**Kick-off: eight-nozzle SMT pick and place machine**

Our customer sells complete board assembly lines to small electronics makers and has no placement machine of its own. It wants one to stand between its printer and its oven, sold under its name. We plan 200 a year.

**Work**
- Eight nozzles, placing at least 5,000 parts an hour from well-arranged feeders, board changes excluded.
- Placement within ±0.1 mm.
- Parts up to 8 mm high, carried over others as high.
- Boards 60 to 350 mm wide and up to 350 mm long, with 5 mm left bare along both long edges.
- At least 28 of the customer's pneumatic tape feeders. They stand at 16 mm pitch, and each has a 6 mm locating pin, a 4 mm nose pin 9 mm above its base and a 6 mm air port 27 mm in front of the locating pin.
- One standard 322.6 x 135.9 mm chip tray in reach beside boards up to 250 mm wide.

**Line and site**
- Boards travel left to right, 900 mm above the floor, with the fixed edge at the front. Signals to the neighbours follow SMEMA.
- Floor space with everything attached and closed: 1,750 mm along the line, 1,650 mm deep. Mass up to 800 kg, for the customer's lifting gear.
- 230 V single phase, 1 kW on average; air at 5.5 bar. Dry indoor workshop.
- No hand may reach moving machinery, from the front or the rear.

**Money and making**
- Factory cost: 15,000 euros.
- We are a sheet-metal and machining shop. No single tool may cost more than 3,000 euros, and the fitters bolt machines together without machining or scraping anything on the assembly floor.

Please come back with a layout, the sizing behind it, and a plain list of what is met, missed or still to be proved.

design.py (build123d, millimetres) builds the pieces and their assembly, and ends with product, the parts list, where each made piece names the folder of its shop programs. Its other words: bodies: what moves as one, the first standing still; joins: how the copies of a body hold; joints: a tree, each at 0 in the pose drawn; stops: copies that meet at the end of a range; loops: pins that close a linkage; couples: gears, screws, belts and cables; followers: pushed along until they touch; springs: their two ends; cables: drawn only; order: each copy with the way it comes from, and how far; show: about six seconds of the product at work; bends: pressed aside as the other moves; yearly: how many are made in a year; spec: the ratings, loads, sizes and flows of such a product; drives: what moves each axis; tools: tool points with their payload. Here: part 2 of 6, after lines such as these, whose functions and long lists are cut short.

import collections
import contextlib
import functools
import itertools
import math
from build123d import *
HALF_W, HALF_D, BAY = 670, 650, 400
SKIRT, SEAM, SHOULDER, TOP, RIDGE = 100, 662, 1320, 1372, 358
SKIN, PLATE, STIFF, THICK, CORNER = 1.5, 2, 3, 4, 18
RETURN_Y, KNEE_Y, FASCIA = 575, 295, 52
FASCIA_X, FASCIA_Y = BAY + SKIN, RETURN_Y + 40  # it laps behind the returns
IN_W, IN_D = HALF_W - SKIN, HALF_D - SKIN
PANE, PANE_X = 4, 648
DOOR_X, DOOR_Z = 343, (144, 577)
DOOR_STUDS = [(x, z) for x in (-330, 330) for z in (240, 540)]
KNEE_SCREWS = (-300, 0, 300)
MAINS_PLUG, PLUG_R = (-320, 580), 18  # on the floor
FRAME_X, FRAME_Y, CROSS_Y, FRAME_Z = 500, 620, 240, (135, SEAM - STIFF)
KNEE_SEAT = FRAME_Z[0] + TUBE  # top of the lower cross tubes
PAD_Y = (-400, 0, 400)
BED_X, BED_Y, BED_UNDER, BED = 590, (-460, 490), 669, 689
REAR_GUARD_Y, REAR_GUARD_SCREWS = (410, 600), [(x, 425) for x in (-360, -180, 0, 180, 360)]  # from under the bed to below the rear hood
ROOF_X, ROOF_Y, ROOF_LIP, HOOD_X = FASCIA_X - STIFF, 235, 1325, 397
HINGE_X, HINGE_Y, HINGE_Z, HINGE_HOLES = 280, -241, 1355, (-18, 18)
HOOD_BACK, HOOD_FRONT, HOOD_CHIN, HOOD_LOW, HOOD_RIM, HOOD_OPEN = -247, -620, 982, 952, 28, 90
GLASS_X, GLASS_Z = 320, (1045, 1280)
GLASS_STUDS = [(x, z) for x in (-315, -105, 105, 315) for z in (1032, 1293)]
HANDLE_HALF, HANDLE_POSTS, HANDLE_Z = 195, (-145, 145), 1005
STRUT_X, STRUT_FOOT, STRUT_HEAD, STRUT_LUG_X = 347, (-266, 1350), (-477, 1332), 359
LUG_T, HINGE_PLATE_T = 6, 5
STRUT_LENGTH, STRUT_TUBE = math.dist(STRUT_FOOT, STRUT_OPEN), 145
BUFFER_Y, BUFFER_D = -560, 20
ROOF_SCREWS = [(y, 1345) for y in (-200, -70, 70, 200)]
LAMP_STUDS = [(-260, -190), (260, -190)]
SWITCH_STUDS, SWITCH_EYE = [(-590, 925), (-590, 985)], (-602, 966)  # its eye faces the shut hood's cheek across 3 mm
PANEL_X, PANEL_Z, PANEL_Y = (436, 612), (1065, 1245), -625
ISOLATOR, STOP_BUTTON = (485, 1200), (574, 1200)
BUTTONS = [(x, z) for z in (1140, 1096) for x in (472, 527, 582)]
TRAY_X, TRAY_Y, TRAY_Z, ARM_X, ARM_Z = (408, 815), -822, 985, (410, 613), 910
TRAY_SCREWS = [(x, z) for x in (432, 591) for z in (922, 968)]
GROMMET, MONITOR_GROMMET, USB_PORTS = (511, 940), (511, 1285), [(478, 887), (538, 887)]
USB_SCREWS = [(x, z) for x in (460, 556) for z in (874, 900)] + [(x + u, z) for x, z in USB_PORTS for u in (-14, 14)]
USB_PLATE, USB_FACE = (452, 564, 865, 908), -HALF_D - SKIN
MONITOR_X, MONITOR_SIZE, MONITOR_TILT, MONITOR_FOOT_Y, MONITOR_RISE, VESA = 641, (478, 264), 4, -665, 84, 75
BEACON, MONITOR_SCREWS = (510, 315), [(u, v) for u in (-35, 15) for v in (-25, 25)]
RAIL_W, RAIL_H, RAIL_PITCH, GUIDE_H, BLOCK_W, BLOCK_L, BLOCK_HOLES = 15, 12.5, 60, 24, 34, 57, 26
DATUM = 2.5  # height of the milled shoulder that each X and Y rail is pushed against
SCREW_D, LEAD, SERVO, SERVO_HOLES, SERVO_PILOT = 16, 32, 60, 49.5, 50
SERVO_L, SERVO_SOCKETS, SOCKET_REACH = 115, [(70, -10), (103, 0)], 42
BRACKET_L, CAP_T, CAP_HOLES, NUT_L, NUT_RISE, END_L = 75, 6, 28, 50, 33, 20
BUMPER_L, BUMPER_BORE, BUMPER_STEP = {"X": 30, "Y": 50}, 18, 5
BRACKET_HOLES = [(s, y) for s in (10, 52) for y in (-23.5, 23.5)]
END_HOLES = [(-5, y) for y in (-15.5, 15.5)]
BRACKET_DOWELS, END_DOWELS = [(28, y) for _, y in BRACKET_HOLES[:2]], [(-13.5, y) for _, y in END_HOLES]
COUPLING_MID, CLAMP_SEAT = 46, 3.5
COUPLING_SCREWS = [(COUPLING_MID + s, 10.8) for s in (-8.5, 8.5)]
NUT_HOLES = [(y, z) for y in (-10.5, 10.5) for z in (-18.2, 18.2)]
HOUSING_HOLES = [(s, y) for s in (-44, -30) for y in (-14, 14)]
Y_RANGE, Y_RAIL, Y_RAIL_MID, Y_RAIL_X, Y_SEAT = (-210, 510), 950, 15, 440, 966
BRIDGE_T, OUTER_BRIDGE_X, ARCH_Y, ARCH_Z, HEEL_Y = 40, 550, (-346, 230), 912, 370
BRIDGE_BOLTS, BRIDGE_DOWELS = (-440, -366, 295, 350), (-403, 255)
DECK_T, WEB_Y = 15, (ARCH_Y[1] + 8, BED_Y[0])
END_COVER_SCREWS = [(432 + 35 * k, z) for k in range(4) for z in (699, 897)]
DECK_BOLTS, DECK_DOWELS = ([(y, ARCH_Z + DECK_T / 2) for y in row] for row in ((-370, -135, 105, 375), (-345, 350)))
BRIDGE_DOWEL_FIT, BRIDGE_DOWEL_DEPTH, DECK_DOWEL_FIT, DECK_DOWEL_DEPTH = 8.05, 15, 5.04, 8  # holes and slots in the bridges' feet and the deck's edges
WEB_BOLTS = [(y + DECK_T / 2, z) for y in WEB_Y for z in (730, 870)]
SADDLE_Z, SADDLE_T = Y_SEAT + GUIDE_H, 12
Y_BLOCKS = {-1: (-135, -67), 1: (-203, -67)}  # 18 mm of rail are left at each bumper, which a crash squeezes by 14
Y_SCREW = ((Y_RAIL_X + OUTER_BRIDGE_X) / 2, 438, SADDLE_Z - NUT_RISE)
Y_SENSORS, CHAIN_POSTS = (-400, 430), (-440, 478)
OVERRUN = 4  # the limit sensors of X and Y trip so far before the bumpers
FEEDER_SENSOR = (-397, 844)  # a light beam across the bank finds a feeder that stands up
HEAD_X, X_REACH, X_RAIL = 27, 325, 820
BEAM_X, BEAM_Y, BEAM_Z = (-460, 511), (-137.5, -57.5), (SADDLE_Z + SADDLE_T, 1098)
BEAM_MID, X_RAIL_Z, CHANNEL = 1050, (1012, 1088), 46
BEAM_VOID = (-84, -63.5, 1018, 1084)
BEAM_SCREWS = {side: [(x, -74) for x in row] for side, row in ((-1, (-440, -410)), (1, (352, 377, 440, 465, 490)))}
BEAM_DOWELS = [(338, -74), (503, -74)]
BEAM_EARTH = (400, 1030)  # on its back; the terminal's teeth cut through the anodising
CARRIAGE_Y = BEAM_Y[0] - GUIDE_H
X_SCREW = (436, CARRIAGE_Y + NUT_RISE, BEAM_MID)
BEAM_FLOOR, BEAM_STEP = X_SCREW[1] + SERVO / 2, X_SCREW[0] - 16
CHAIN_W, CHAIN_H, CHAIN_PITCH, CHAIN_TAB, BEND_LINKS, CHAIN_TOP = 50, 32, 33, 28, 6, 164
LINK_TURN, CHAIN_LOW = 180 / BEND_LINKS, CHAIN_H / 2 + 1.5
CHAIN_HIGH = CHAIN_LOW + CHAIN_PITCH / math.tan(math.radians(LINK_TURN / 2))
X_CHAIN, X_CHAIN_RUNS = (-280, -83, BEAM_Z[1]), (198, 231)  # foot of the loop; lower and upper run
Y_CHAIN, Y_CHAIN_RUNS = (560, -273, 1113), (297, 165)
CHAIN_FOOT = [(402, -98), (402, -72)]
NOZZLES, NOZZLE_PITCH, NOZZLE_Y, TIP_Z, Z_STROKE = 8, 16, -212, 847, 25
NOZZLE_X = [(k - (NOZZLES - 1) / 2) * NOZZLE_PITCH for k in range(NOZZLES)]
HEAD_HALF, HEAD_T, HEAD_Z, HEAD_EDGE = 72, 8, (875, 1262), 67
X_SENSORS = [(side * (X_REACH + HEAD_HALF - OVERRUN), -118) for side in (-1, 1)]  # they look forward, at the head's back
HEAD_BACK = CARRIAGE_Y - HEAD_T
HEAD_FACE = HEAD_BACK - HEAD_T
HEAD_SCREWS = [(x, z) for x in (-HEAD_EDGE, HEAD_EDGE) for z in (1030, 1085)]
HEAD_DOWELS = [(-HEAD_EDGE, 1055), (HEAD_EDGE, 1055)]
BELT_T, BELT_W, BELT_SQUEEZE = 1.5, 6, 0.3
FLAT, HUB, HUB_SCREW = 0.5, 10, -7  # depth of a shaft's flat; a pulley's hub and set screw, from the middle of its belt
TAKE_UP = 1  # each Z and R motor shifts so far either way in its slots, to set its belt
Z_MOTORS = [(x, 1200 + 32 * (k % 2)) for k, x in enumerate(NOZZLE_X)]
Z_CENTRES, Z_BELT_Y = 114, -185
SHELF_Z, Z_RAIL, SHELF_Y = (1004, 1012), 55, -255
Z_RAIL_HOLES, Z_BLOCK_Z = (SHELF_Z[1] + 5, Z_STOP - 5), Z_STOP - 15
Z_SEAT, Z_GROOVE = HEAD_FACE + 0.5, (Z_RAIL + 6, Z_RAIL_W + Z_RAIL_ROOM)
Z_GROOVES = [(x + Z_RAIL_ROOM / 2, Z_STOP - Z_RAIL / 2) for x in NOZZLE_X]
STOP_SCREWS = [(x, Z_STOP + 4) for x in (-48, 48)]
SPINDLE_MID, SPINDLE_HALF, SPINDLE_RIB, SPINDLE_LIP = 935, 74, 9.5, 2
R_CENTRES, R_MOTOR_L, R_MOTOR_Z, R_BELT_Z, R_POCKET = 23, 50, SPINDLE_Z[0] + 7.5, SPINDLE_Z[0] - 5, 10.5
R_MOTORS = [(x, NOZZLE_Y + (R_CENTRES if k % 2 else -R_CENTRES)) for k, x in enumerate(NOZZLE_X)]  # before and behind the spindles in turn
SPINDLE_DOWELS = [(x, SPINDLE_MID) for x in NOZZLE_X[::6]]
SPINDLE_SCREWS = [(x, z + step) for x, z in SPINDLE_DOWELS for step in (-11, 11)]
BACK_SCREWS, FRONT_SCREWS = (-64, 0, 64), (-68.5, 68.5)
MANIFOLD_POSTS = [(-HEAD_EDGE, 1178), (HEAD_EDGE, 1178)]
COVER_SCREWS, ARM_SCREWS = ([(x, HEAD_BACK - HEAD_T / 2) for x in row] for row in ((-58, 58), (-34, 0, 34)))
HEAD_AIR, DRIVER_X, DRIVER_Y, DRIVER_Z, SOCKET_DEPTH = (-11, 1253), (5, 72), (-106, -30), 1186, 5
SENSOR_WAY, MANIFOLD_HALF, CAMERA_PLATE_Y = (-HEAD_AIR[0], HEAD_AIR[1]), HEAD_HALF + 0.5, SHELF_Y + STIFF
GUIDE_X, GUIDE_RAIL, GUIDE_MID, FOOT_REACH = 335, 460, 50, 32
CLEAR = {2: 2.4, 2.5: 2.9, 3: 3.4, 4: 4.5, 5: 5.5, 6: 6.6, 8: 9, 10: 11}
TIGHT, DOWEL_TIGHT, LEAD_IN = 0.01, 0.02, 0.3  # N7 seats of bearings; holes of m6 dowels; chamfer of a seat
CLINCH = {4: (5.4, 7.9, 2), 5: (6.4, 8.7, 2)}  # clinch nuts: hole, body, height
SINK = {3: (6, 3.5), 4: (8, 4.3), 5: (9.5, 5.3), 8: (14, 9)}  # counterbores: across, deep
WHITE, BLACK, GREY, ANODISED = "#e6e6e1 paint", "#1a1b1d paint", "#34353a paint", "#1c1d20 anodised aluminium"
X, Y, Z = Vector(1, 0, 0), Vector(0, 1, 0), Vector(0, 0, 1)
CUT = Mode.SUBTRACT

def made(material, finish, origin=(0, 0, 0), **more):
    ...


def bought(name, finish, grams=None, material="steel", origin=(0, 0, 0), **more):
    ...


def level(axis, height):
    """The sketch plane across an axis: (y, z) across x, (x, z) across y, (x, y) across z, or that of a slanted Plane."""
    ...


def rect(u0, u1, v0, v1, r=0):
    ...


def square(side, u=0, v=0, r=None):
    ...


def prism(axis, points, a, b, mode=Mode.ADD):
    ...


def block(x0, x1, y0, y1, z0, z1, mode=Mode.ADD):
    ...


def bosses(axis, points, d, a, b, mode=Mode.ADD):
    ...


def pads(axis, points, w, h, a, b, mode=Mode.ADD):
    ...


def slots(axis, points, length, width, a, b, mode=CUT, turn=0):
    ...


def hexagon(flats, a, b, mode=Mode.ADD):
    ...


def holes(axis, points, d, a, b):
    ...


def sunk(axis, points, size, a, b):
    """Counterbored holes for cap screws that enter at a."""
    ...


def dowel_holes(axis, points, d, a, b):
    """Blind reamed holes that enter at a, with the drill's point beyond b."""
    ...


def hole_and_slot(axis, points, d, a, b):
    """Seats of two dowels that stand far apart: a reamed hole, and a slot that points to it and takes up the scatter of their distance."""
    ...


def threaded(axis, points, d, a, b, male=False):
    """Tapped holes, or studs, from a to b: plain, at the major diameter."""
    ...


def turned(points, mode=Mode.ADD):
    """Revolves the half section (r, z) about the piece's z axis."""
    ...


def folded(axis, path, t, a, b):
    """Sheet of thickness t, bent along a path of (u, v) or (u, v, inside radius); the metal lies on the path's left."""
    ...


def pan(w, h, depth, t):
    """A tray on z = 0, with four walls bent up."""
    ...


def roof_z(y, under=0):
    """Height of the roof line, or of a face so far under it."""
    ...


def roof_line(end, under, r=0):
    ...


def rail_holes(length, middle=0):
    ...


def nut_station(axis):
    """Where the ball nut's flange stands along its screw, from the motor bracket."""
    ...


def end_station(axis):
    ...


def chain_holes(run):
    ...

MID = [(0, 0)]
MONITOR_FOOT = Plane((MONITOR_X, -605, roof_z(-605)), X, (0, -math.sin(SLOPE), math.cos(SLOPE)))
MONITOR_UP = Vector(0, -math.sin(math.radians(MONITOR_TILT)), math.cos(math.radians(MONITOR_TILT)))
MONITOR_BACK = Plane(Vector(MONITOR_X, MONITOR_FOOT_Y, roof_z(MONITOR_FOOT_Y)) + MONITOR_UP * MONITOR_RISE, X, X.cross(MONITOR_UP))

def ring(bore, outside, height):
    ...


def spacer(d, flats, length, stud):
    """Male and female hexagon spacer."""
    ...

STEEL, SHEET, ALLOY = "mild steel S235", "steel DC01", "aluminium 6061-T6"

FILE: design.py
@made(SHEET, WHITE, (0, -KNEE_Y, DOOR_Z[0]))
def make_knee_frame():  # its tongue holds the panel's foot to the lower cross tube
    y, sill, half = (SKIN - KNEE_Y, 2 * SKIN - KNEE_Y), DOOR_Z[0] + 25, KNEE_SCREWS[-1] + 12
    with BuildPart() as part:
        prism("y", rect(-DOOR_X - 15, DOOR_X + 15, DOOR_Z[0] - 15, DOOR_Z[1] + 15, 3), *y)
        prism("y", rect(25 - DOOR_X, DOOR_X - 25, sill, DOOR_Z[1] - 25, 3), *y, CUT)
        folded("x", [(y[1], sill), (y[1], KNEE_SEAT), (15 - CROSS_Y, KNEE_SEAT)], SKIN, -half, half)
        holes("z", [(x, -CROSS_Y) for x in KNEE_SCREWS], 6, KNEE_SEAT + SKIN, KNEE_SEAT)
        holes("y", DOOR_STUDS, CLINCH[4][0], *y)
    return part.part


def door(hole):
    with BuildPart() as part:
        prism("y", rect(2 - DOOR_X, DOOR_X - 2, DOOR_Z[0] + 2, DOOR_Z[1] - 2, 2), -KNEE_Y, SKIN - KNEE_Y)
        holes("y", DOOR_STUDS, hole, -KNEE_Y, SKIN - KNEE_Y)
    return part.part


@made(SHEET, WHITE, (0, -KNEE_Y, DOOR_Z[0]))
def make_knee_cover():
    """On flush studs, whose nuts are reached through the rear cover's opening."""
    return door(4)


@made(SHEET, WHITE, (0, -KNEE_Y, DOOR_Z[0]))
def make_rear_cover():  # screwed on from outside: the way to the computer and the drivers
    return door(5)


@bought("blind grommet, oval 42 x 22", "black rubber", 6, "rubber")
def make_oval_grommet():
    with BuildPart() as part:
        slots("z", MID, 48, 28, 0, 2, Mode.ADD)
        slots("z", MID, 42, 22, -SKIN, 0, Mode.ADD)
        slots("z", MID, 43.4, 23.4, -SKIN - 2, -SKIN, Mode.ADD)
        slots("z", MID, 36, 16, -2.5, 2)
    return part.part


@bought("cable grommet 26", "black rubber", 4, "rubber")
def make_grommet():
    with BuildPart() as part:
        turned([(8, 4), (17, 4, 2), (17, 0), (13, 0), (13, -SKIN), (13.7, -SKIN), (12.5, -4), (8, -4)])
    return part.part


def bulkhead(d, flats, bore):
    with BuildPart() as part:
        hexagon(flats, 0, 4)
        bosses("z", MID, d, 4, 9)
        threaded("z", MID, d, 0, -16, male=True)
        holes("z", MID, bore, -16, 9)
    return part.part


@bought("bulkhead push-in coupling 6 mm, M12x1, self-closing", "black plastic", 14, "brass")
def make_air_outlet():
    return bulkhead(12, 15, 6)


@bought("bulkhead push-in union 8 mm, M16x1.5", "nickel", 25, "brass")
def make_air_inlet():
    return bulkhead(16, 19, 8)


@bought("GLAND M16", "black plastic", material="PA6")
def make_mains_gland():
    with BuildPart() as part:
        hexagon(19, 0, 3.5)
        turned([(0, -8), (8, -8), (8, 0), (7.6, 0), (7.6, 5.5), (10.6, 5.5), (10.6, 19), (7.6, 25), (0, 25)])
        holes("z", MID, 9, -8, 25)
    return part.part


@bought("keyed panel socket M16x1.5, 4 pins, for the SMEMA signals", "nickel", 14, "brass")
def make_line_socket():
    with BuildPart() as part:
        bosses("z", MID, 20, 0, 2)
        bosses("z", MID, 15, 2, 9)
        threaded("z", MID, 16, 0, -12, male=True)
        holes("z", MID, 12.5, 1, 9)
        bosses("z", square(5), 1.5, 1, 7)
    return part.part


@bought("mains plug 230 V 16 A with earth", "black plastic", 50, "PVC")
def make_mains_plug():
    with BuildPart() as part:
        turned([(0, 0), (6, 0), (8, 18), (PLUG_R, 32), (PLUG_R, 52), (0, 52)])
        bosses("z", [(-9.5, 0), (9.5, 0)], 4.8, 52, 71)  # CEE 7/7
    return part.part


# ---------------------------------------------------------------- Roof, and the front hood as it lies shut

@made(SHEET, BLACK, (0, 0, TOP))
def make_roof():
    with BuildPart() as part:
        folded("x", [(ROOF_Y, ROOF_LIP), (ROOF_Y, TOP), (-ROOF_Y, TOP), (-ROOF_Y, ROOF_LIP)], SKIN, -ROOF_X, ROOF_X)
        holes("y", [(x + u, HINGE_Z) for x in (-HINGE_X, HINGE_X) for u in HINGE_HOLES], CLEAR[5], -ROOF_Y, ROOF_Y)
        holes("z", LAMP_STUDS, 4, TOP, TOP - SKIN)
    return part.part


@made(SHEET, BLACK, (ROOF_X, 0, TOP))
def make_roof_end():
    with BuildPart() as part:
        prism("x", [(ROOF_Y, ROOF_LIP), (ROOF_Y, TOP, 2 * SKIN), (-ROOF_Y, TOP, 2 * SKIN), (-ROOF_Y, ROOF_LIP)], ROOF_X, FASCIA_X)
        holes("x", ROOF_SCREWS, 5, ROOF_X, FASCIA_X)
    return part.part


HOOD_LINE = [(HOOD_BACK, TOP - HOOD_RIM), (HOOD_BACK, TOP), (-RIDGE, TOP), (HOOD_FRONT, roof_z(HOOD_FRONT)),
             (HOOD_FRONT, HOOD_CHIN), (HOOD_FRONT + 13, HOOD_LOW), (HOOD_FRONT + HOOD_RIM, HOOD_LOW)]


@made(SHEET, BLACK, (0, HINGE_Y, TOP))
def make_hood():
    y = (HOOD_FRONT, HOOD_FRONT + SKIN)
    with BuildPart() as part:
        folded("x", HOOD_LINE, SKIN, STIFF - HOOD_X, HOOD_X - STIFF)
        for side in (-1, 1):  # the struts pass the back flange here
            block(side * 325, side * HOOD_X, HOOD_BACK - 4, HOOD_BACK, TOP - HOOD_RIM, TOP, CUT)
        prism("y", rect(-GLASS_X, GLASS_X, *GLASS_Z, 10), *y, CUT)
        holes("y", GLASS_STUDS, 4, *y)
        holes("y", [(x, HANDLE_Z) for x in HANDLE_POSTS], CLEAR[5], *y)
        holes("y", [(x + u, HINGE_Z) for x in (-HINGE_X, HINGE_X) for u in HINGE_HOLES], CLEAR[5], HOOD_BACK, HOOD_BACK - SKIN)
    return part.part


@made(SHEET, BLACK, (0, HINGE_Y, TOP))
def make_hood_cheek():
    inner = HOOD_FRONT + HOOD_RIM
    with BuildPart() as part:
        prism("x", [HOOD_LINE[0], *[(*p, 2 * SKIN) for p in HOOD_LINE[1:-1]], HOOD_LINE[-1],
                    (inner, roof_z(inner, HOOD_RIM), 5), roof_line(HALF_D, HOOD_RIM)[2]], 0, STIFF)
    return part.part


@made(SHEET, BLACK, (0, REAR_GUARD_Y[1], BED_UNDER))
def make_rear_guard():  # it closes the rear between the housings, from the bed to the shut hood
    (front, back), low, top, half = REAR_GUARD_Y, BED_UNDER - SKIN, HOOD_LOW - 4, BAY - 1.5
    with BuildPart() as part:
        folded("x", [(front, low), (back, low), (back, top), (back - 15, top)], SKIN, -half, half)
        holes("z", REAR_GUARD_SCREWS, CLEAR[5], low, BED_UNDER)
    return part.part


@made("acrylic", "#1d1e22 plastic", (0, HOOD_FRONT, GLASS_Z[0]))
def make_hood_pane():
    y = (HOOD_FRONT + SKIN, HOOD_FRONT + SKIN + PANE)
    with BuildPart() as part:
        prism("y", rect(-GLASS_X - 25, GLASS_X + 25, GLASS_Z[0] - 25, GLASS_Z[1] + 25, 5), *y)
        holes("y", GLASS_STUDS, 5, *y)
    return part.part


@bought("bar handle 390, aluminium, two posts M5", "aluminium", 290, "aluminium", (0, HOOD_FRONT, HANDLE_Z))
def make_handle():
    posts = [(x, HANDLE_Z) for x in HANDLE_POSTS]
    with BuildPart() as part:
        prism("x", rect(HOOD_FRONT - 43, HOOD_FRONT - 35, HANDLE_Z - 15, HANDLE_Z + 15, 3), -HANDLE_HALF, HANDLE_HALF)
        slots("y", posts, 24, 12, HOOD_FRONT, HOOD_FRONT - 35, Mode.ADD)
        threaded("y", posts, 5, HOOD_FRONT, HOOD_FRONT - 14)
    return part.part


def hinge_leaf(face, knuckles):
    inner = HINGE_Y + math.copysign(0.5, face - HINGE_Y)
    prism("y", rect(-30, 30, TOP - 26, TOP - 6, 1), face, inner)
    for a, b in knuckles:
        block(a, b, face, inner, TOP - 8, TOP - 1)
        bosses("x", [(HINGE_Y, TOP)], 10, a, b)
    threaded("y", [(x, HINGE_Z) for x in HINGE_HOLES], 5, face, inner)


@bought("butt hinge 60, tapped M5", "stainless steel", 70, origin=(0, HINGE_Y, TOP))
def make_hinge_pin_leaf():
    with BuildPart() as part:
        hinge_leaf(-ROOF_Y, [(-30, -15), (15, 30)])
        bosses("x", [(HINGE_Y, TOP)], 5, -15, 15)
    return part.part


@bought("butt hinge 60, tapped M5", "stainless steel", 60, origin=(0, HINGE_Y, TOP))
def make_hinge_eye_leaf():
    with BuildPart() as part:
        hinge_leaf(HOOD_BACK, [(-14.8, 14.8)])
        holes("x", [(HINGE_Y, TOP)], 5.1, -15, 15)
    return part.part


@made(STEEL, BLACK, (0, 0, HINGE_Z))
def make_hinge_plate():  # it backs the thin flange behind a hinge leaf
    with BuildPart() as part:
        prism("y", rect(-30, 30, TOP - 26, TOP - 4, 2), 0, HINGE_PLATE_T)
        holes("y", [(x, HINGE_Z) for x in HINGE_HOLES], CLEAR[5], 0, HINGE_PLATE_T)
    return part.part


# Shut, a hood's weight gives 21 N m against 15 of its two struts (17.5 with the strongest); open, 10 against 16.
STRUT = "gas strut 6/15, 300 N, stroke 60, with ball joints M8"


def ball_socket():
    bosses("x", MID, 16, -7, 5)
    Sphere(5.05, rotation=(0, 90, 0), mode=CUT)
    holes("x", MID, 8, 0, 5)


@bought(STRUT, "black paint", 90)
def make_strut_tube():
    with BuildPart() as part:
        turned([(0, 5), (3.5, 5), (3.5, 20), (7.5, 20), (7.5, STRUT_TUBE), (3.05, STRUT_TUBE), (3.05, STRUT_TUBE - 10),
                (6, STRUT_TUBE - 10), (6, STRUT_TUBE - 78), (0, STRUT_TUBE - 78)])
        ball_socket()
    return part.part


@bought(STRUT, "chrome", 40)
def make_strut_rod():
    piston = STRUT_LENGTH - STRUT_TUBE + 10
    with BuildPart() as part:
        turned([(0, 5), (3, 5), (3, piston), (5.95, piston), (5.95, piston + 8), (0, piston + 8)])
        ball_socket()
    return part.part


@bought(STRUT, "zinc steel", 15)
def make_strut_ball():
    seat = STRUT_LUG_X - STRUT_X
    with BuildPart() as part:
        Sphere(5)
        bosses("z", MID, 7, 0, seat - 3)
        hexagon(13, seat - 3, seat)
        threaded("z", MID, 8, seat, seat + 16, male=True)
    return part.part


@made(STEEL, WHITE, (BAY, 0, TOP - FASCIA))
def make_strut_lug():
    low = TOP - FASCIA - LUG_T
    with BuildPart() as part:
        folded("y", [(STRUT_LUG_X, STRUT_FOOT[1] + 13), (STRUT_LUG_X, low), (BAY + 60, low)], LUG_T, -28, 28)
        holes("x", [(0, STRUT_FOOT[1])], CLEAR[8], STRUT_LUG_X, STRUT_LUG_X + LUG_T)
    return part.part


@made(STEEL, BLACK, (0, *STRUT_HEAD))
def make_hood_lug():
    y, z = STRUT_HEAD
    front, back = ([(v, roof_z(v, SKIN) - drop) for drop in (0, 6)] for v in (y - 70, y + 70))
    with BuildPart() as part:
        prism("x", front + [(y - 12, z - 13, 10), (y + 12, z - 13, 10)] + back[::-1], 0, THICK)
        holes("x", [STRUT_HEAD], CLEAR[8], 0, THICK)
    return part.part


@bought("buffer block 20 x 34 x 12, nylon", "white plastic", 9, "PA6")
def make_hood_buffer():
    with BuildPart() as part:
        prism("z", rect(-24, BUFFER_D / 2, -BUFFER_D / 2, BUFFER_D / 2, 2), 0, 12)
        holes("z", MID, 4.3, 0, 12)
    return part.part


@bought("LED work lamp 24 V 8 W", "white plastic", 250, "aluminium", (0, LAMP_STUDS[0][1], TOP))
def make_work_lamp():
    y, z = LAMP_STUDS[0][1], TOP - SKIN
    with BuildPart() as part:
        block(-270, 270, y - 15, y + 15, z - 2, z)
        prism("x", [(y - 15, z), (y - 15, z - 20, 10), (y + 15, z - 20, 10), (y + 15, z)], -245, 245)
        holes("z", LAMP_STUDS, CLEAR[4], z, z - 2)
    return part.part


@bought("inductive safety switch 24 V, two channels, flush, range 6", "stainless steel", 70, "PBT", (BAY, *SWITCH_STUDS[0]))
def make_hood_switch():
    x = BAY + SKIN
    with BuildPart() as part:
        prism("x", rect(-612, -562, 916, 994, 3), x, x + 3)
        prism("x", rect(-612, -562, 935, 975, 3), x, x + 16)
        bosses("x", [SWITCH_EYE], 14, BAY, x)
        holes("x", SWITCH_STUDS, CLEAR[4], x, x + 3)
    return part.part


# ---------------------------------------------------------------- Console

PANEL_MID = (sum(PANEL_X) / 2, sum(PANEL_Z) / 2)


@made(SHEET, "#d3dae3 paint")
def make_control_panel():
    with BuildPart() as part:
        pan(PANEL_X[1] - PANEL_X[0] + 2 * SKIN, PANEL_Z[1] - PANEL_Z[0] + 2 * SKIN, PANEL_Y + HALF_D, SKIN)
        for spots, d in (([ISOLATOR, STOP_BUTTON], 22.5), (BUTTONS, 16.2)):
            holes("z", [(x - PANEL_MID[0], z - PANEL_MID[1]) for x, z in spots], d, 0, SKIN)
    return part.part


ISOLATOR_NAME, STOP_NAME = "rotary isolator switch 230 V 20 A, 2 poles, 22 mm", "emergency stop button 24 V, 2 NC, 22 mm"


@bought(ISOLATOR_NAME, "#f0b81c plastic", 90, "PA6")
def make_isolator():
    with BuildPart() as part:
        prism("z", square(66, r=5), 0, 8)
        threaded("z", MID, 22, 0, -14, male=True)
        bosses("z", MID, 20, -14, -50)  # its contact block clips on behind the nut
    return part.part


@bought(ISOLATOR_NAME, "#c8201c plastic", 20, "PA6")
def make_isolator_knob():
    with BuildPart() as part:
        turned([(0, 8), (29, 8), (28, 22, 2), (0, 22)])
        slots("z", MID, 54, 12, 22, 36, Mode.ADD)
    return part.part


@bought("clip-on terminal shroud for the isolator, IP2X", "grey plastic", 12, "PA6 V0")
def make_isolator_shroud():
    with BuildPart() as part:
        turned([(10, -20), (12, -20), (12, -62, 2), (0, -62), (0, -60), (10, -60)])
        slots("z", MID, 15.4, 7.4, -62, -60)
    return part.part


@bought(STOP_NAME, "#f0cf1c plastic", 45, "PA6")
def make_stop_switch():
    with BuildPart() as part:
        turned([(0, 0), (30, 0), (30, 1.5), (15, 1.5), (15, 16), (10.1, 16), (10.1, 6), (0, 6)])
        threaded("z", MID, 22, 0, -14, male=True)
        bosses("z", MID, 20, -14, -50)  # its contact block clips on behind the nut
    return part.part


@bought(STOP_NAME, "#c8201c plastic", 12, "PA6")
def make_stop_mushroom():
    with BuildPart() as part:
        turned([(0, 10), (10, 10), (10, 22), (20, 22), (20, 33, 4), (0, 36)])
    return part.part


@bought("ring nut M22x1.5", "black plastic", 4, "PA6")
def make_ring_nut():
    with BuildPart() as part:
        hexagon(28, 0, 7)
        threaded("z", MID, 22, 0, 7)
    return part.part


@bought("lit metal push button 24 V, 16 mm", "stainless steel", 18)
def make_push_button():
    with BuildPart() as part:
        turned([(0, 0), (11, 0), (11, 1.5), (9, 3), (7.5, 3), (7.5, 2), (6.5, 2), (6.5, 3.5), (0, 3.5)])
        threaded("z", MID, 16, 0, -28, male=True)
    return part.part


@bought("USB panel socket, two ports", "black plastic", 30, "ABS", (508, -IN_D, 887))
def make_usb_socket():
    with BuildPart() as part:
        prism("y", rect(453, 563, 867, 907, 3), -IN_D, 12 - IN_D)
        pads("y", USB_PORTS, 15.4, 8.4, -IN_D, USB_FACE)
        pads("y", USB_PORTS, 12.5, 5.1, USB_FACE, USB_FACE + 9, CUT)  # USB type A
        threaded("y", USB_SCREWS, 3, -IN_D, 8 - IN_D)
    return part.part


@made(SHEET, WHITE, (USB_PLATE[0], -HALF_D, USB_PLATE[2]))
def make_port_plate():
    y = (USB_FACE, -HALF_D)
    with BuildPart() as part:
        prism("y", rect(*USB_PLATE, 3), *y)
        pads("y", USB_PORTS, 16, 9, *y, CUT)
        holes("y", USB_SCREWS, CLEAR[3], *y)
    return part.part


@made(SHEET, BLACK, (ARM_X[0], -HALF_D, TRAY_Z))
def make_tray_bracket():
    tip = TRAY_Y + 40
    with BuildPart() as part:
        folded("z", [(ARM_X[1], tip), (ARM_X[1], -HALF_D), (ARM_X[0], -HALF_D), (ARM_X[0], tip)], 2, ARM_Z, TRAY_Z)
        prism("x", [(-HALF_D - 15, ARM_Z), (tip, TRAY_Z - 8), (tip, ARM_Z)], *ARM_X, CUT)
        holes("y", TRAY_SCREWS, CLEAR[5], -HALF_D, -HALF_D - 2)
        holes("y", [GROMMET], 36, -HALF_D, -HALF_D - 2)
    return part.part


@made(STEEL, BLACK, (TRAY_X[0], -HALF_D, TRAY_Z))
def make_keyboard_tray():
    with BuildPart() as part:
        folded("x", [(TRAY_Y, TRAY_Z + 16), (TRAY_Y, TRAY_Z), (-HALF_D - 1, TRAY_Z), (-HALF_D - 1, TRAY_Z + 22)], STIFF, *TRAY_X)
        slots("z", [(680, -672)], 60, 12, TRAY_Z, TRAY_Z + STIFF)  # for the two leads
    return part.part


@made(STEEL, WHITE, (ARM_X[0], -IN_D, ARM_Z))
def make_tray_doubler():
    y = (-IN_D, THICK - IN_D)
    with BuildPart() as part:
        prism("y", rect(ARM_X[0], HALF_W - 30, ARM_Z, ARM_Z + 100, 5), *y)
        holes("y", TRAY_SCREWS, CLINCH[5][0], *y)
        holes("y", [GROMMET], 36, *y)
    return part.part


@made(STEEL, WHITE)
def make_monitor_doubler():
    with BuildPart() as part:
        prism("z", rect(-75, 24, -34, 34, 8), -THICK, 0)
        holes("z", MONITOR_SCREWS, CLINCH[5][0], -THICK, 0)
    return part.part


@bought("compact USB keyboard", "#26282c plastic", 380, "ABS")
def make_keyboard():
    with BuildPart() as part:
        prism("z", rect(-148, 148, -60, 60, 6), 0, 13)
        pads("z", [(19 * i, 19 * j - 9.5) for i in range(-7, 8) for j in range(-1, 4)] + [(19 * i, -47.5) for i in range(-7, 8) if abs(i) > 2], 15, 15, 13, 19)
        pads("z", [(0, -47.5)], 91, 15, 13, 19)
    return part.part


@bought("USB mouse", "#26282c plastic", 85, "ABS")
def make_mouse():
    with BuildPart() as part:
        for z, w, length in ((0, 29, 51), (10, 31, 54), (22, 28, 47), (32, 19, 32), (37, 7, 12)):
            with BuildSketch(Plane.XY.offset(z)):
                Ellipse(w, length)
        loft()
    return part.part


@made(STEEL, BLACK, MONITOR_FOOT.origin)
def make_monitor_bracket():
    top = MONITOR_BACK.origin + MONITOR_UP * 52
    with BuildPart() as part:
        folded("x", [(top.Y, top.Z), (MONITOR_FOOT_Y, roof_z(MONITOR_FOOT_Y)), (-565, roof_z(-565))], THICK, MONITOR_X - 48, MONITOR_X + 48)
        holes(MONITOR_FOOT, MONITOR_SCREWS, CLEAR[5], 0, THICK)
        holes(MONITOR_BACK, square(VESA), CLEAR[4], 0, -THICK)  # VESA 75
    return part.part


MONITOR_NAME = "monitor 19.5 inch 230 V 15 W, VESA 75"


@bought(MONITOR_NAME, "black plastic", 1500, "ABS")
def make_monitor():
    w, h = MONITOR_SIZE
    with BuildPart() as part:
        prism("z", rect(-150, 150, -70, 90, 20), 0, 24)
        prism("z", rect(-w / 2, w / 2, -h / 2, h / 2, 4), 24, 40)
        pads("z", [(0, 2)], w - 32, h - 32, 37, 40, CUT)
        threaded("z", square(VESA), 4, 0, 10)
    return part.part


@bought(MONITOR_NAME, "#dfe6ea plastic", 800, "glass")
def make_monitor_screen():
    with BuildPart() as part:
        pads("z", [(0, 2)], MONITOR_SIZE[0] - 35, MONITOR_SIZE[1] - 35, 37, 38.5)
    return part.part


@bought("signal lamp 24 V 3 W, folding post", "white plastic", 200, "ABS")
def make_beacon_post():
    with BuildPart() as part:
        turned([(0, 0), (34, 0), (34, 9, 3), (12, 12), (12, 56), (9, 58), (9, 117), (21, 121), (25, 165), (0, 165)])
        bosses("y", [(0, 30)], 40, -15, 15)
        threaded("z", square(34), 4, 0, 9.2)
    return part.part


@bought("signal lamp 24 V 3 W, folding post", "#d8f5e4 plastic", 60, "PC", (0, 0, 165))
def make_beacon_lens():
    with BuildPart() as part:
        turned([(0, 165), (25, 165), (25, 238, 8), (0, 238)])
    return part.part


# ---------------------------------------------------------------- Guides and screw drives: x along the travel, z up from the seat

GUIDE = "linear guide size 15, low blocks with wipers"


def rail_section(play=0.0):
    half = [(RAIL_W / 2 + play, 0), (RAIL_W / 2 + play, 5.5), (5.5 + play, 7), (5.5 + play, 8.5), (RAIL_W / 2 + play, 10), (RAIL_W / 2 + play, RAIL_H + play)]
    return half + [(-y, z) for y, z in half[::-1]]


def profile_rail(length):
    """Size 15 rail with the catalogue's 4.5 holes for M4, ordered with each hole within a position zone of 0.3."""
    spots = [(x, 0) for x in rail_holes(length)]
    with BuildPart() as part:
        prism("x", rail_section(), -length / 2, length / 2)
        holes("z", spots, CLEAR[4], 0, RAIL_H)
        holes("z", spots, 7.5, 7, RAIL_H)
    return part.part


@bought(GUIDE, "steel", 1190)
def make_y_rail():
    return profile_rail(Y_RAIL)


@bought(GUIDE, "steel", 1025)
def make_x_rail():
    return profile_rail(X_RAIL)


@bought(GUIDE, "steel", 575)
def make_width_rail():
    return profile_rail(GUIDE_RAIL)


@bought(GUIDE, "steel", 150)
def make_guide_block():
    with BuildPart() as part:
        block(-20, 20, -BLOCK_W / 2, BLOCK_W / 2, 4.5, GUIDE_H)
        block(-BLOCK_L / 2, BLOCK_L / 2, 0.5 - BLOCK_W / 2, BLOCK_W / 2 - 0.5, 4.5, GUIDE_H - 1)
        prism("x", rail_section(0.04), -BLOCK_L / 2, BLOCK_L / 2, CUT)
        threaded("z", square(BLOCK_HOLES), 4, GUIDE_H, GUIDE_H - 6)
    return part.part


BALL_SCREW = "ball screw 1632 C5 with flange nut and wipers"


def ball_screw(axis, tracks):
    end = end_station(axis)
    turns = int(-end - 10) // LEAD
    with BuildSketch(Plane.YZ) as section:  # two ball tracks
        Circle(SCREW_D / 2)
        with PolarLocations(SCREW_D / 2 + 1.2, 2):
            Circle(3, mode=CUT)
    with BuildPart() as part:
        for d, a, b in ((10, end - END_L + 1, end - 10), (14, end - 10, -turns * LEAD - 5), (14, -5, 0), (12, 0, 14), (10, 26, 44)):
            bosses("x", MID, d, a, b)
        threaded("x", MID, 12, 14, 26, male=True)
        if tracks:
            with Locations(*[(-5 - LEAD * (k + 1), 0, 0) for k in range(turns)]):
                add(Solid.extrude_linear_with_rotation(section.sketch.face(), (0, 0, 0), (LEAD, 0, 0), 360))
        else:
            bosses("x", MID, SCREW_D, -turns * LEAD - 5, -5)
    return part.part


@bought(BALL_SCREW, "steel", 1430)
def make_y_ball_screw():
    return ball_screw("Y", tracks=False)  # its thread is left plain


@bought(BALL_SCREW, "steel", 1260)
def make_x_ball_screw():
    return ball_screw("X", tracks=True)


@bought(BALL_SCREW, "steel", 250)
def make_ball_nut():
    with BuildPart() as part:
        bosses("x", MID, 53, -10, 0)
        pads("x", [(-27, 0), (27, 0)], 20, 60, -10, 0, CUT)
        bosses("x", MID, 31.96, -42, -10)
        holes("x", MID, SCREW_D + 0.1, -42, 0)
        holes("x", NUT_HOLES, CLEAR[4], -10, 0)
    return part.part


@made(ALLOY, ANODISED)
def make_nut_housing():
    with BuildPart() as part:
        block(-NUT_L, -10, -20, 20, -26, NUT_RISE)
        holes("x", MID, 32.5, -43, -10)  # the nut finds the screw's axis before its flange is drawn tight
        chamfer(part.edges().filter_by(GeomType.CIRCLE).sort_by(Axis.X)[-1], 0.5)
        holes("x", MID, 18, -NUT_L, -43)
        threaded("x", NUT_HOLES, 4, -10, -23)
        threaded("z", HOUSING_HOLES, 5, NUT_RISE, NUT_RISE - 13)
    return part.part


@made(ALLOY, ANODISED)
def make_motor_bracket():
    half = SERVO / 2
    with BuildPart() as part:
        block(0.3, BRACKET_L, -half, half, -half, half)  # the bearings stand 0.3 proud, so the cap clamps them
        holes("x", MID, 28, 0, 16)  # seat of the 7001 pair, H7
        holes("x", MID, SERVO_PILOT, BRACKET_L - 3.5, BRACKET_L)
        mouths = part.edges().filter_by(GeomType.CIRCLE).sort_by(Axis.X)
        chamfer([mouths[0], mouths[-1]], 0.5)
        holes("x", MID, 24, 16, 19)
        holes("x", MID, 36, 19, BRACKET_L)
        holes("z", [(COUPLING_MID, 0)], 35, -half, half)  # window to the coupling
        holes("z", BRACKET_HOLES, CLEAR[5], -half, half)
        holes("z", BRACKET_HOLES, SINK[5][0], 10, half)
        dowel_holes("z", BRACKET_DOWELS, 5.04, -half, 8 - half)
        threaded("x", square(CAP_HOLES), 4, 0, 12)
        threaded("x", square(SERVO_HOLES), 5, BRACKET_L, BRACKET_L - 13)
    return part.part


@made(ALLOY, ANODISED)
def make_bearing_cap():
    with BuildPart() as part:
        prism("x", square(42, r=4), -CAP_T, 0)
        holes("x", MID, 22, -CAP_T, 0)
        holes("x", square(CAP_HOLES), CLEAR[4], -CAP_T, 0)
    return part.part


@made(ALLOY, "aluminium")
def make_end_block():
    with BuildPart() as part:
        block(-END_L, 0, -20.5, 20.5, -SERVO / 2, 17)
        holes("x", MID, 26, -END_L, -9)  # the 6000 bearing floats here, H7
        chamfer(part.edges().filter_by(GeomType.CIRCLE).sort_by(Axis.X)[0], 0.5)
        holes("x", MID, 18, -9, 0)
        holes("z", END_HOLES, CLEAR[5], -SERVO / 2, 17)
        dowel_holes("z", END_DOWELS, 5.04, -SERVO / 2, 8 - SERVO / 2)
    return part.part


@bought("urethane bumper ring 30 x 18 x 30", "#b5a85e plastic", 16, "polyurethane")
def make_bumper():
    return ring(BUMPER_BORE, 30, BUMPER_L["X"])


@bought("urethane bumper ring 36 x 18 x 50, 90 Shore A, stepped ends", "#b5a85e plastic", 43, "polyurethane")
def make_y_bumper():  # its ends lie between the screw heads of the bearing cap and of the nut's flange
    with BuildPart() as part:
        bosses("z", MID, 32, 0, BUMPER_L["Y"])
        bosses("z", MID, 36, BUMPER_STEP, BUMPER_L["Y"] - BUMPER_STEP)
        holes("z", MID, BUMPER_BORE, 0, BUMPER_L["Y"])
    return part.part


@bought("angular contact bearing pair 7001 DF, sealed", "steel", 14)
def make_thrust_inner_ring():
    return ring(12, 17.1, 16)


@bought("angular contact bearing pair 7001 DF, sealed", "steel", 30)
def make_thrust_outer_ring():
    return ring(17.2, 28, 16)

@bought("self-locking bearing nut M12x1, 22 x 5.4", "steel", 9)
def make_bearing_nut():
    with BuildPart() as part:
        turned([(0, 0), (8.5, 0), (11, 1.4), (11, 5.4), (0, 5.4)])
        pads("z", [(-11, 0), (11, 0), (0, -11), (0, 11)], 3, 3, 0, 5.4, CUT)
        threaded("z", MID, 12, 0, 5.4)
    return part.part


@bought("BEARING 6000", "steel")
def make_end_inner_ring():
    return ring(10, 15.1, 8)


@bought("BEARING 6000", "steel")
def make_end_outer_ring():
    return ring(15.2, 26, 8)


@bought("disc coupling 32 x 34, 6 N m, slit clamp hubs, bores 10 and 14", "aluminium", 55, "aluminium", (COUPLING_MID, 0, 0))
def make_coupling():
    with BuildPart() as part:
        bosses("x", MID, 26, COUPLING_MID - 3, COUPLING_MID + 3)
        for side, bore in ((-1, 10.02), (1, 14.02)):
            hub = (COUPLING_MID + side * 3, COUPLING_MID + side * 17)
            bosses("x", MID, 32, *hub)
            holes("x", MID, bore, COUPLING_MID - 1.5, hub[1])
            block(*hub, 0, 16, -0.5, 0.5, CUT)
        holes("z", COUPLING_SCREWS, 7.5, CLAMP_SEAT, 16)
        holes("z", COUPLING_SCREWS, 4.3, 0, CLAMP_SEAT)
        threaded("z", COUPLING_SCREWS, 4, -0.5, -14)
    return part.part


SERVO_NAME = "AC servo motor 220 V 400 W, 1.27 N m, 3000 rpm, 17-bit encoder"


@bought(SERVO_NAME, "black paint", 1170, "aluminium")
def make_servo_motor():
    with BuildPart() as part:
        prism("x", square(SERVO, r=3), 0, 90)
        pads("x", square(SERVO - 10), 13, 13, 7, 90, CUT)
        bosses("x", MID, 52, 90, SERVO_L)  # encoder
        pads("z", SERVO_SOCKETS, 16, 16, -20, -SOCKET_REACH)  # keyed sockets for power and encoder
        bosses("x", MID, SERVO_PILOT - 0.03, -3, 0)
        holes("x", square(SERVO_HOLES), CLEAR[5], 0, 7)
        holes("x", MID, 14.1, -3, 80.1)
    return part.part


@bought(SERVO_NAME, "steel", 130)
def make_servo_rotor():
    with BuildPart() as part:
        bosses("x", MID, 14, -30, 80)
        chamfer(part.edges().sort_by(Axis.X)[0], 0.5)
    return part.part


def sensor():
    with BuildPart() as part:
        prism("z", rect(-15, 15, -7, 7, 2), 0, 12)
        holes("z", [(-8, 0), (8, 0)], CLEAR[3], 0, 12)
    return part.part


def sensor_holes(spots):
    return [(u + step, v) for u, v in spots for step in (-8, 8)]


@bought("diffuse optical limit and home sensor 24 V, range 60", "#e0a020 plastic", 15, "PBT")
def make_limit_sensor():
    return sensor()


@bought("through-beam optical sensor 24 V, range 2 m, sender or receiver", "black plastic", 15, "PBT")
def make_feeder_sensor():
    return sensor()


# ---------------------------------------------------------------- Y supports, beam and chains

BRIDGE_LINE = [(BED_Y[0], BED), (ARCH_Y[0], BED), (ARCH_Y[0], ARCH_Z, 6), (ARCH_Y[1], ARCH_Z, 6), (ARCH_Y[1], BED), (HEEL_Y, BED),
               (HEEL_Y, 830, 20), (BED_Y[1], ARCH_Z), (BED_Y[1], Y_SEAT), (BED_Y[0], Y_SEAT)]
WELL_X = (Y_RAIL_X + BRIDGE_T / 2, OUTER_BRIDGE_X - BRIDGE_T / 2)


def cover_holes(x, width):
    """Those of the end cover's screws that go into a piece of that width at x, from its middle."""
    return [(u - x, z) for u, z in END_COVER_SCREWS if abs(u - x) < width / 2]


def drive_seats(axis, bracket, end):
    return bracket + [(end_station(axis) + s, v) for s, v in end]


def bridge(x):
    prism("x", BRIDGE_LINE, -BRIDGE_T / 2, BRIDGE_T / 2)
    threaded("z", [(0, y) for y in BRIDGE_BOLTS], 8, BED, BED + 22)
    threaded("y", cover_holes(x, BRIDGE_T), 5, BED_Y[0], BED_Y[0] + 12)


@made(STEEL, GREY, (0, 0, BED))
def make_rail_bridge():
    half = BRIDGE_T / 2
    with BuildPart() as part:
        bridge(Y_RAIL_X)
        block(-half, -RAIL_W / 2, *BED_Y, Y_SEAT, Y_SEAT + DATUM)
        hole_and_slot("z", [(0, y) for y in BRIDGE_DOWELS], BRIDGE_DOWEL_FIT, BED, BED + BRIDGE_DOWEL_DEPTH)
        threaded("z", [(0, y) for y in rail_holes(Y_RAIL, Y_RAIL_MID)], 4, Y_SEAT, Y_SEAT - 14)
        threaded("x", DECK_BOLTS + WEB_BOLTS, 6, half, half - 15)  # spare on the left
        dowel_holes("x", DECK_DOWELS, 5 - DOWEL_TIGHT, half, half - DECK_DOWEL_DEPTH)
        for side in (-1, 1):
            threaded("x", sensor_holes([FEEDER_SENSOR]), 3, side * half, side * (half - 10))
    return part.part


@made(STEEL, GREY, (0, 0, BED))
def make_outer_bridge():
    with BuildPart() as part:
        bridge(OUTER_BRIDGE_X)
        dowel_holes("x", DECK_DOWELS, 5 - DOWEL_TIGHT, -BRIDGE_T / 2, DECK_DOWEL_DEPTH - BRIDGE_T / 2)
        holes("x", DECK_BOLTS + WEB_BOLTS, CLEAR[6], -BRIDGE_T / 2, BRIDGE_T / 2)
        threaded("z", [(0, y) for y in CHAIN_POSTS], 6, Y_SEAT, Y_SEAT - 16)
        threaded("z", [(0, y + step) for y in Y_SENSORS for step in (-8, 8)], 3, Y_SEAT, Y_SEAT - 10)
    return part.part


@made(STEEL, GREY, (Y_SCREW[0], 0, ARCH_Z))
def make_screw_deck():  # dowels in both bridges set its height to the rail's seat
    x, y, z = *Y_SCREW[:2], (ARCH_Z + DECK_T, ARCH_Z)
    with BuildPart() as part:
        block(*WELL_X, BED_Y[0], y + BRACKET_L - 2, *z)
        threaded("z", [(x + v, y + s) for s, v in drive_seats("Y", BRACKET_HOLES, END_HOLES)], 5, *z)
        holes("z", [(x + v, y + s) for s, v in drive_seats("Y", BRACKET_DOWELS, END_DOWELS)], 5 - DOWEL_TIGHT, *z)
        holes("z", [(FRAME_X, v) for v in PAD_Y], 20, *z)  # for the bed's screws and their driver
        holes("x", DECK_BOLTS, CLEAR[6], *WELL_X)
        for edge, way in zip(WELL_X, (1, -1)):
            hole_and_slot("x", DECK_DOWELS, DECK_DOWEL_FIT, edge, edge + DECK_DOWEL_DEPTH * way)
    return part.part


@made(STEEL, GREY, (0, 0, BED))
def make_bridge_web():
    half = (WELL_X[1] - WELL_X[0]) / 2
    with BuildPart() as part:
        block(-half, half, 0, DECK_T, BED + 2, ARCH_Z - 1)
        holes("x", [(DECK_T / 2, z) for _, z in WEB_BOLTS[:2]], CLEAR[6], -half, half)
        threaded("y", cover_holes(Y_SCREW[0], 2 * half), 5, 0, DECK_T)  # spare in the rear one
    return part.part


@made(SHEET, BLACK, (Y_SCREW[0], BED_Y[0], BED))
def make_bridge_cover():
    y = (BED_Y[0] - STIFF, BED_Y[0])
    with BuildPart() as part:
        prism("y", rect(WELL_X[0] - BRIDGE_T, WELL_X[1] + BRIDGE_T, BED_UNDER - 3, Y_SEAT, 3), *y)
        holes("y", END_COVER_SCREWS, CLEAR[5], *y)
    return part.part


SADDLE_Y = {side: (front - 32, rear + 32) for side, (front, rear) in Y_BLOCKS.items()}
SADDLE_X, SADDLE_RELIEF = 418, BEAM_Y[0] + 8


def saddle(side, outline):
    z = (BEAM_Z[0], SADDLE_Z)
    prism("z", outline, *z)
    sunk("z", [p for y in Y_BLOCKS[side] for p in square(BLOCK_HOLES, side * Y_RAIL_X, y)], 4, *z)
    threaded("z", BEAM_SCREWS[side], 6, *z)


Y_NUT_SCREWS = [(Y_SCREW[0] + v, Y_SCREW[1] + nut_station("Y") + s) for s, v in HOUSING_HOLES]
X_NUT_SCREWS = [(X_SCREW[0] + nut_station("X") + s - HEAD_X, BEAM_MID + v) for s, v in HOUSING_HOLES]


@made(ALLOY, ANODISED, (-Y_RAIL_X, Y_BLOCKS[-1][1], SADDLE_Z))
def make_left_saddle():
    (front, rear), inner, outer, toe = SADDLE_Y[-1], -SADDLE_X, -462, -402
    relief = [(inner, front), (inner, SADDLE_RELIEF, 8), (toe, SADDLE_RELIEF)]  # the carriage runs in here as it squeezes its bumper
    with BuildPart() as part:
        saddle(-1, [(outer, front), *relief, (toe, rear), (outer, rear)])
    return part.part


@made(ALLOY, ANODISED, (Y_RAIL_X, Y_BLOCKS[1][1], SADDLE_Z))
def make_right_saddle():
    (front, rear), inner, outer, tip, toe = SADDLE_Y[1], SADDLE_X, 522, OUTER_BRIDGE_X + 8, BEAM_DOWELS[0][0] - 10
    first, last = Y_SENSORS[0] - Y_RANGE[0] - OVERRUN, Y_SENSORS[1] - Y_RANGE[1] + OVERRUN
    flag = [(outer, first, 8), (tip, first), (tip, last), (outer, last, 8)]  # for the limit sensors
    tongue = [(inner, rear), (toe, BEAM_Y[1]), (toe, BEAM_FLOOR), (inner, SADDLE_RELIEF, 8)]  # under the beam
    with BuildPart() as part:
        saddle(1, [(inner, front), (outer, front), *flag, (outer, rear), *tongue])
        sunk("z", Y_NUT_SCREWS, 5, BEAM_Z[0], SADDLE_Z)
        holes("z", BEAM_DOWELS, 8 - DOWEL_TIGHT, BEAM_Z[0], SADDLE_Z)
    return part.part


def beam_section(stock=0.0):
    """The extruded section, with so much left on its front and its underside."""
    face, low, high = BEAM_Y[0] - DATUM - stock, BEAM_Z[0] - stock, BEAM_Z[1]
    return [(face, low), (BEAM_Y[1], low), (BEAM_Y[1], high, 2), (face, high), (face, BEAM_MID + CHANNEL / 2),
            (BEAM_FLOOR, BEAM_MID + CHANNEL / 2), (BEAM_FLOOR, BEAM_MID - CHANNEL / 2), (face, BEAM_MID - CHANNEL / 2)]


@made(ALLOY, ANODISED, (0, BEAM_FLOOR, BEAM_MID))
def make_beam():
    fixings = BEAM_SCREWS[-1] + BEAM_SCREWS[1]
    with BuildPart() as part:
        prism("x", beam_section(), *BEAM_X)
        prism("x", rect(*BEAM_VOID, 3), *BEAM_X, CUT)
        for edge, z, way in zip(BEAM_Z, X_RAIL_Z, (1, -1)):  # seats of the rails
            block(*BEAM_X, BEAM_Y[0] - DATUM, BEAM_Y[0], edge, z + way * RAIL_W / 2, CUT)
        block(BEAM_STEP, BEAM_X[1], BEAM_Y[0] - DATUM, BEAM_FLOOR, *BEAM_Z, CUT)  # seat of the motor bracket
        threaded("y", [(x, z) for x in rail_holes(X_RAIL) for z in X_RAIL_Z], 4, BEAM_Y[0], BEAM_Y[0] + 13)
        threaded("y", [(X_SCREW[0] + s, BEAM_MID + v) for s, v in drive_seats("X", BRACKET_HOLES, END_HOLES)], 5, BEAM_FLOOR, BEAM_VOID[0])
        holes("y", [(X_SCREW[0] + s, BEAM_MID + v) for s, v in drive_seats("X", BRACKET_DOWELS, END_DOWELS)], 5 - DOWEL_TIGHT, BEAM_FLOOR, BEAM_VOID[0])
        holes("z", fixings, CLEAR[6], BEAM_Z[0], BEAM_VOID[2])
        holes("z", BEAM_DOWELS, 8.02, BEAM_Z[0], BEAM_VOID[2])
        holes("z", fixings, 12, BEAM_Z[1], BEAM_VOID[3])  # for the key
        threaded("z", CHAIN_FOOT, 5, BEAM_Z[1], BEAM_Z[1] - 12)
        threaded("y", [BEAM_EARTH], 4, BEAM_Y[1], BEAM_VOID[1])
        threaded("z", [(X_CHAIN[0] + s, X_CHAIN[1] + v) for s, v in chain_holes(X_CHAIN_RUNS[0])], 4, BEAM_Z[1], BEAM_Z[1] - 11)
        threaded("z", sensor_holes(X_SENSORS), 3, BEAM_Z[1], BEAM_Z[1] - 11)
    return part.part


CHAIN = "cable chain 32 x 50, pitch 33, R63, with end brackets and strain relief"
LINK_GAP, LINK_WALL, LINK_PIN = 11.5, 5, 8


def chain_cheeks(pivot, way, pins):
    """The two side plates round a pivot, reaching that way along x; they taper toward -z, where the chain bends."""
    half, top = CHAIN_W / 2, CHAIN_H / 2
    plate = [(pivot + way * x, *rest) for x, *rest in ((-LINK_GAP, -top), (-LINK_GAP, top), (10.5, top, 9), (10.5, 0), (3, -top))]
    for side in (-1, 1):
        outer, middle, inner = (side * (half - k * LINK_WALL / 2) for k in range(3))
        if pins:
            prism("y", plate, outer, middle + side * 0.2)
            bosses("y", [(pivot, 0)], LINK_PIN, outer, inner)
        else:
            prism("y", plate, middle, inner)
            holes("y", [(pivot, 0)], LINK_PIN + 0.3, middle, inner)


def chain_frame(x0, x1, high=CHAIN_H / 2):
    block(x0, x1, -CHAIN_W / 2, CHAIN_W / 2, -CHAIN_H / 2, high)
    pads("x", MID, CHAIN_W - 2 * LINK_WALL, CHAIN_H - 6, x0, x1, CUT)


@bought(CHAIN, "black plastic", material="PA6")
def make_chain_link():
    with BuildPart() as part:
        chain_frame(LINK_GAP, CHAIN_PITCH - LINK_GAP)
        chain_cheeks(0, -1, pins=False)
        chain_cheeks(CHAIN_PITCH, 1, pins=True)
    return part.part


@bought(CHAIN, "black plastic", material="PA6")
def make_chain_fixed_end():
    with BuildPart() as part:
        chain_frame(-CHAIN_TAB, -LINK_GAP, high=CHAIN_LOW)
        pads("x", [(0, -10)], CHAIN_W - 2 * LINK_WALL, 20, -CHAIN_TAB, -LINK_GAP, CUT)
        chain_cheeks(0, 1, pins=True)
        holes("z", [(-x, y) for x, y in chain_holes(0)], CLEAR[4], 0, CHAIN_LOW)
    return part.part


@bought(CHAIN, "black plastic", material="PA6")
def make_chain_moving_end():
    with BuildPart() as part:
        chain_frame(LINK_GAP, CHAIN_TAB, high=CHAIN_TOP - CHAIN_HIGH)
        chain_cheeks(0, -1, pins=False)
        threaded("z", chain_holes(0), 4, CHAIN_TOP - CHAIN_HIGH, CHAIN_H / 2 - 3)
    return part.part


TRAY_NUTS = [(Y_CHAIN[0] + v, Y_CHAIN[1] + s) for s, v in chain_holes(Y_CHAIN_RUNS[0])]


@made(SHEET, BLACK, (Y_CHAIN[0], 0, Y_CHAIN[2]))
def make_chain_tray():
    x, _, z = Y_CHAIN
    with BuildPart() as part:
        folded("y", [(x - 34, z + 18), (x - 34, z - STIFF), (x + 34, z - STIFF), (x + 34, z + 18)], STIFF, *BED_Y)
        holes("z", [(OUTER_BRIDGE_X, v) for v in CHAIN_POSTS], CLEAR[6], z, z - STIFF)
        holes("z", TRAY_NUTS, CLINCH[4][0], z, z - STIFF)
    return part.part


@bought("hexagon spacer M6 x 144, 17 across flats", "blackened steel", 280)
def make_chain_post():
    return spacer(6, 17, Y_CHAIN[2] - STIFF - Y_SEAT, 10)


@made(STEEL, BLACK, (CHAIN_FOOT[0][0], X_CHAIN[1], BEAM_Z[1]))
def make_chain_bracket():
    top = Y_CHAIN[2] + CHAIN_TOP
    with BuildPart() as part:
        folded("y", [(385, BEAM_Z[1]), (428, BEAM_Z[1]), (468, top - 30), (520, top), (590, top)], THICK, X_CHAIN[1] - CHAIN_W / 2, X_CHAIN[1] + CHAIN_W / 2)
        holes("z", CHAIN_FOOT, CLEAR[5], BEAM_Z[1], BEAM_Z[1] + THICK)
        holes("z", [(Y_CHAIN[0] + v, Y_CHAIN[1] + s) for s, v in chain_holes(Y_CHAIN_RUNS[1])], CLEAR[4], top, top + THICK)
    return part.part


# ---------------------------------------------------------------- Steppers and pulleys: the shaft points to +z from the motor's face

def stepper(side, length, pilot, pitch, screw, shaft):
    with BuildPart() as part:
        block(-side / 2, side / 2, -side / 2, side / 2, -length, 0)
        chamfer(part.edges().filter_by(Axis.Z), side / 20)
        bosses("z", MID, pilot - 0.05, 0, 1.5)
        holes("z", MID, shaft + 0.06, 4.9 - length, 1.5)
        threaded("z", square(pitch), screw, 0, -1.6 * screw)
    return part.part


def shaft_end(d, seat, end):
    """A lead-in at the end, and a flat whose step the pulley stops on."""
    back = end - math.copysign(0.4, end - seat)
    turned([(d / 2 - 0.4, end), (d / 2, end), (d / 2, back)], CUT)
    block(d / 2 - FLAT, d, -d, d, seat, end, CUT)


def rotor(d, length, seat, reach):
    with BuildPart() as part:
        bosses("z", MID, d, 5 - length, reach)
        shaft_end(d, seat, reach)
    return part.part


def d_bore(d, a, b, screw_z):
    """A bore with a flat, 0.02 loose on its shaft, and a set screw's thread onto the flat."""
    with BuildSketch(level("z", a)) as sketch:
        Circle(d / 2 + 0.01)
        with Locations((d - FLAT + 0.01, 0)):
            Rectangle(d, d, mode=CUT)
    extrude(sketch.sketch, b - a, Z, mode=CUT)
    threaded("x", [(0, screw_z)], 3, d / 2 + 4, d / 2 - FLAT)


def pulley(pitch_r, bore, hub=False, flanges=2):
    """A timing pulley about its belt's middle; with one flange, the belt slides on from its end. Its teeth are left plain."""
    root, flange, half = pitch_r - BELT_T / 2, pitch_r + 1.2, BELT_W / 2 + 0.2
    end = [(root, half), (flange, half), (flange, 4)] if flanges == 2 else [(root, 3.6), (root - 0.4, 4)]
    with BuildPart() as part:
        turned([(0, -4), (flange, -4), (flange, -half), (root, -half), *end, (0, 4)])
        if hub:
            bosses("z", MID, bore + 7, -HUB, -4)
            d_bore(bore, -HUB, 4, HUB_SCREW)
        else:
            holes("z", MID, bore, -4, 4)
    return part.part


# ---------------------------------------------------------------- Head

X_BLOCKS = [(x, z) for z in X_RAIL_Z for x in (-42, 42)]
Z_IDLERS = [(x, z - Z_CENTRES) for x, z in Z_MOTORS]
SHELF_SCREWS = [(x, sum(SHELF_Z) / 2) for x in BACK_SCREWS]
Z_MOTOR_HOLES, R_MOTOR_HOLES, SPOT_FACE, SPOT_W = 23, 16, 1, 5.5
Z_FIXINGS = [p for spot in Z_MOTORS for p in square(Z_MOTOR_HOLES, *spot)]
R_FIXINGS = [p for spot in R_MOTORS for p in square(R_MOTOR_HOLES, *spot)]
R_POCKETS = [(NOZZLE_X[0] - R_POCKET, NOZZLE_X[-1] + R_POCKET, CAMERA_PLATE_Y - 12, NOZZLE_Y - SPINDLE_RIB),
             *[(x - R_POCKET, x + R_POCKET, HEAD_FACE + 12, NOZZLE_Y + SPINDLE_RIB) for x in NOZZLE_X[1::2]]]


@made(ALLOY, ANODISED, (0, CARRIAGE_Y, BEAM_MID))
def make_carriage():
    y = (HEAD_BACK, CARRIAGE_Y)
    with BuildPart() as part:
        block(-HEAD_HALF, HEAD_HALF, *y, BEAM_MID - 58, BEAM_MID + 58)
        sunk("y", [p for spot in X_BLOCKS for p in square(BLOCK_HOLES, *spot)], 4, *y)
        sunk("y", X_NUT_SCREWS, 5, *y)
        threaded("y", HEAD_SCREWS, 4, *y)
        holes("y", HEAD_DOWELS, 4 - DOWEL_TIGHT, *y)
    return part.part


@made(ALLOY, ANODISED, (0, HEAD_BACK, BEAM_MID))
def make_head_plate():
    y = (HEAD_BACK, HEAD_FACE)
    with BuildPart() as part:
        block(-HEAD_HALF, HEAD_HALF, *y, *HEAD_Z)
        holes("y", HEAD_SCREWS, CLEAR[4], *y)
        holes("y", HEAD_DOWELS, 4.05, *y)
        holes("y", [HEAD_AIR], 8, *y)
        holes("y", [SENSOR_WAY], 10, *y)
        holes("y", Z_MOTORS, 22 + 2 * TAKE_UP, *y)  # NEMA 11
        slots("y", Z_FIXINGS, CLEAR[2.5] + 2 * TAKE_UP, CLEAR[2.5], *y, turn=90)
        slots("y", Z_FIXINGS, SPOT_W + 2 * TAKE_UP, SPOT_W, HEAD_FACE, HEAD_FACE + SPOT_FACE, turn=90)
        slots("y", Z_GROOVES, *Z_GROOVE, HEAD_FACE, Z_SEAT, turn=90)
        holes("y", SPINDLE_SCREWS, CLEAR[4], *y)
        holes("y", SPINDLE_DOWELS, 4 - DOWEL_TIGHT, *y)
        sunk("y", SHELF_SCREWS + STOP_SCREWS, 3, *y)
        threaded("y", [(x, z) for x in NOZZLE_X for z in Z_RAIL_HOLES], 2, HEAD_BACK, Z_SEAT)
        threaded("y", Z_IDLERS, 3, *y)
        threaded("y", MANIFOLD_POSTS, 4, *y)
        threaded("z", COVER_SCREWS, 3, HEAD_Z[1], HEAD_Z[1] - 10)
        threaded("z", ARM_SCREWS, 4, HEAD_Z[1], HEAD_Z[1] - 11)
    return part.part
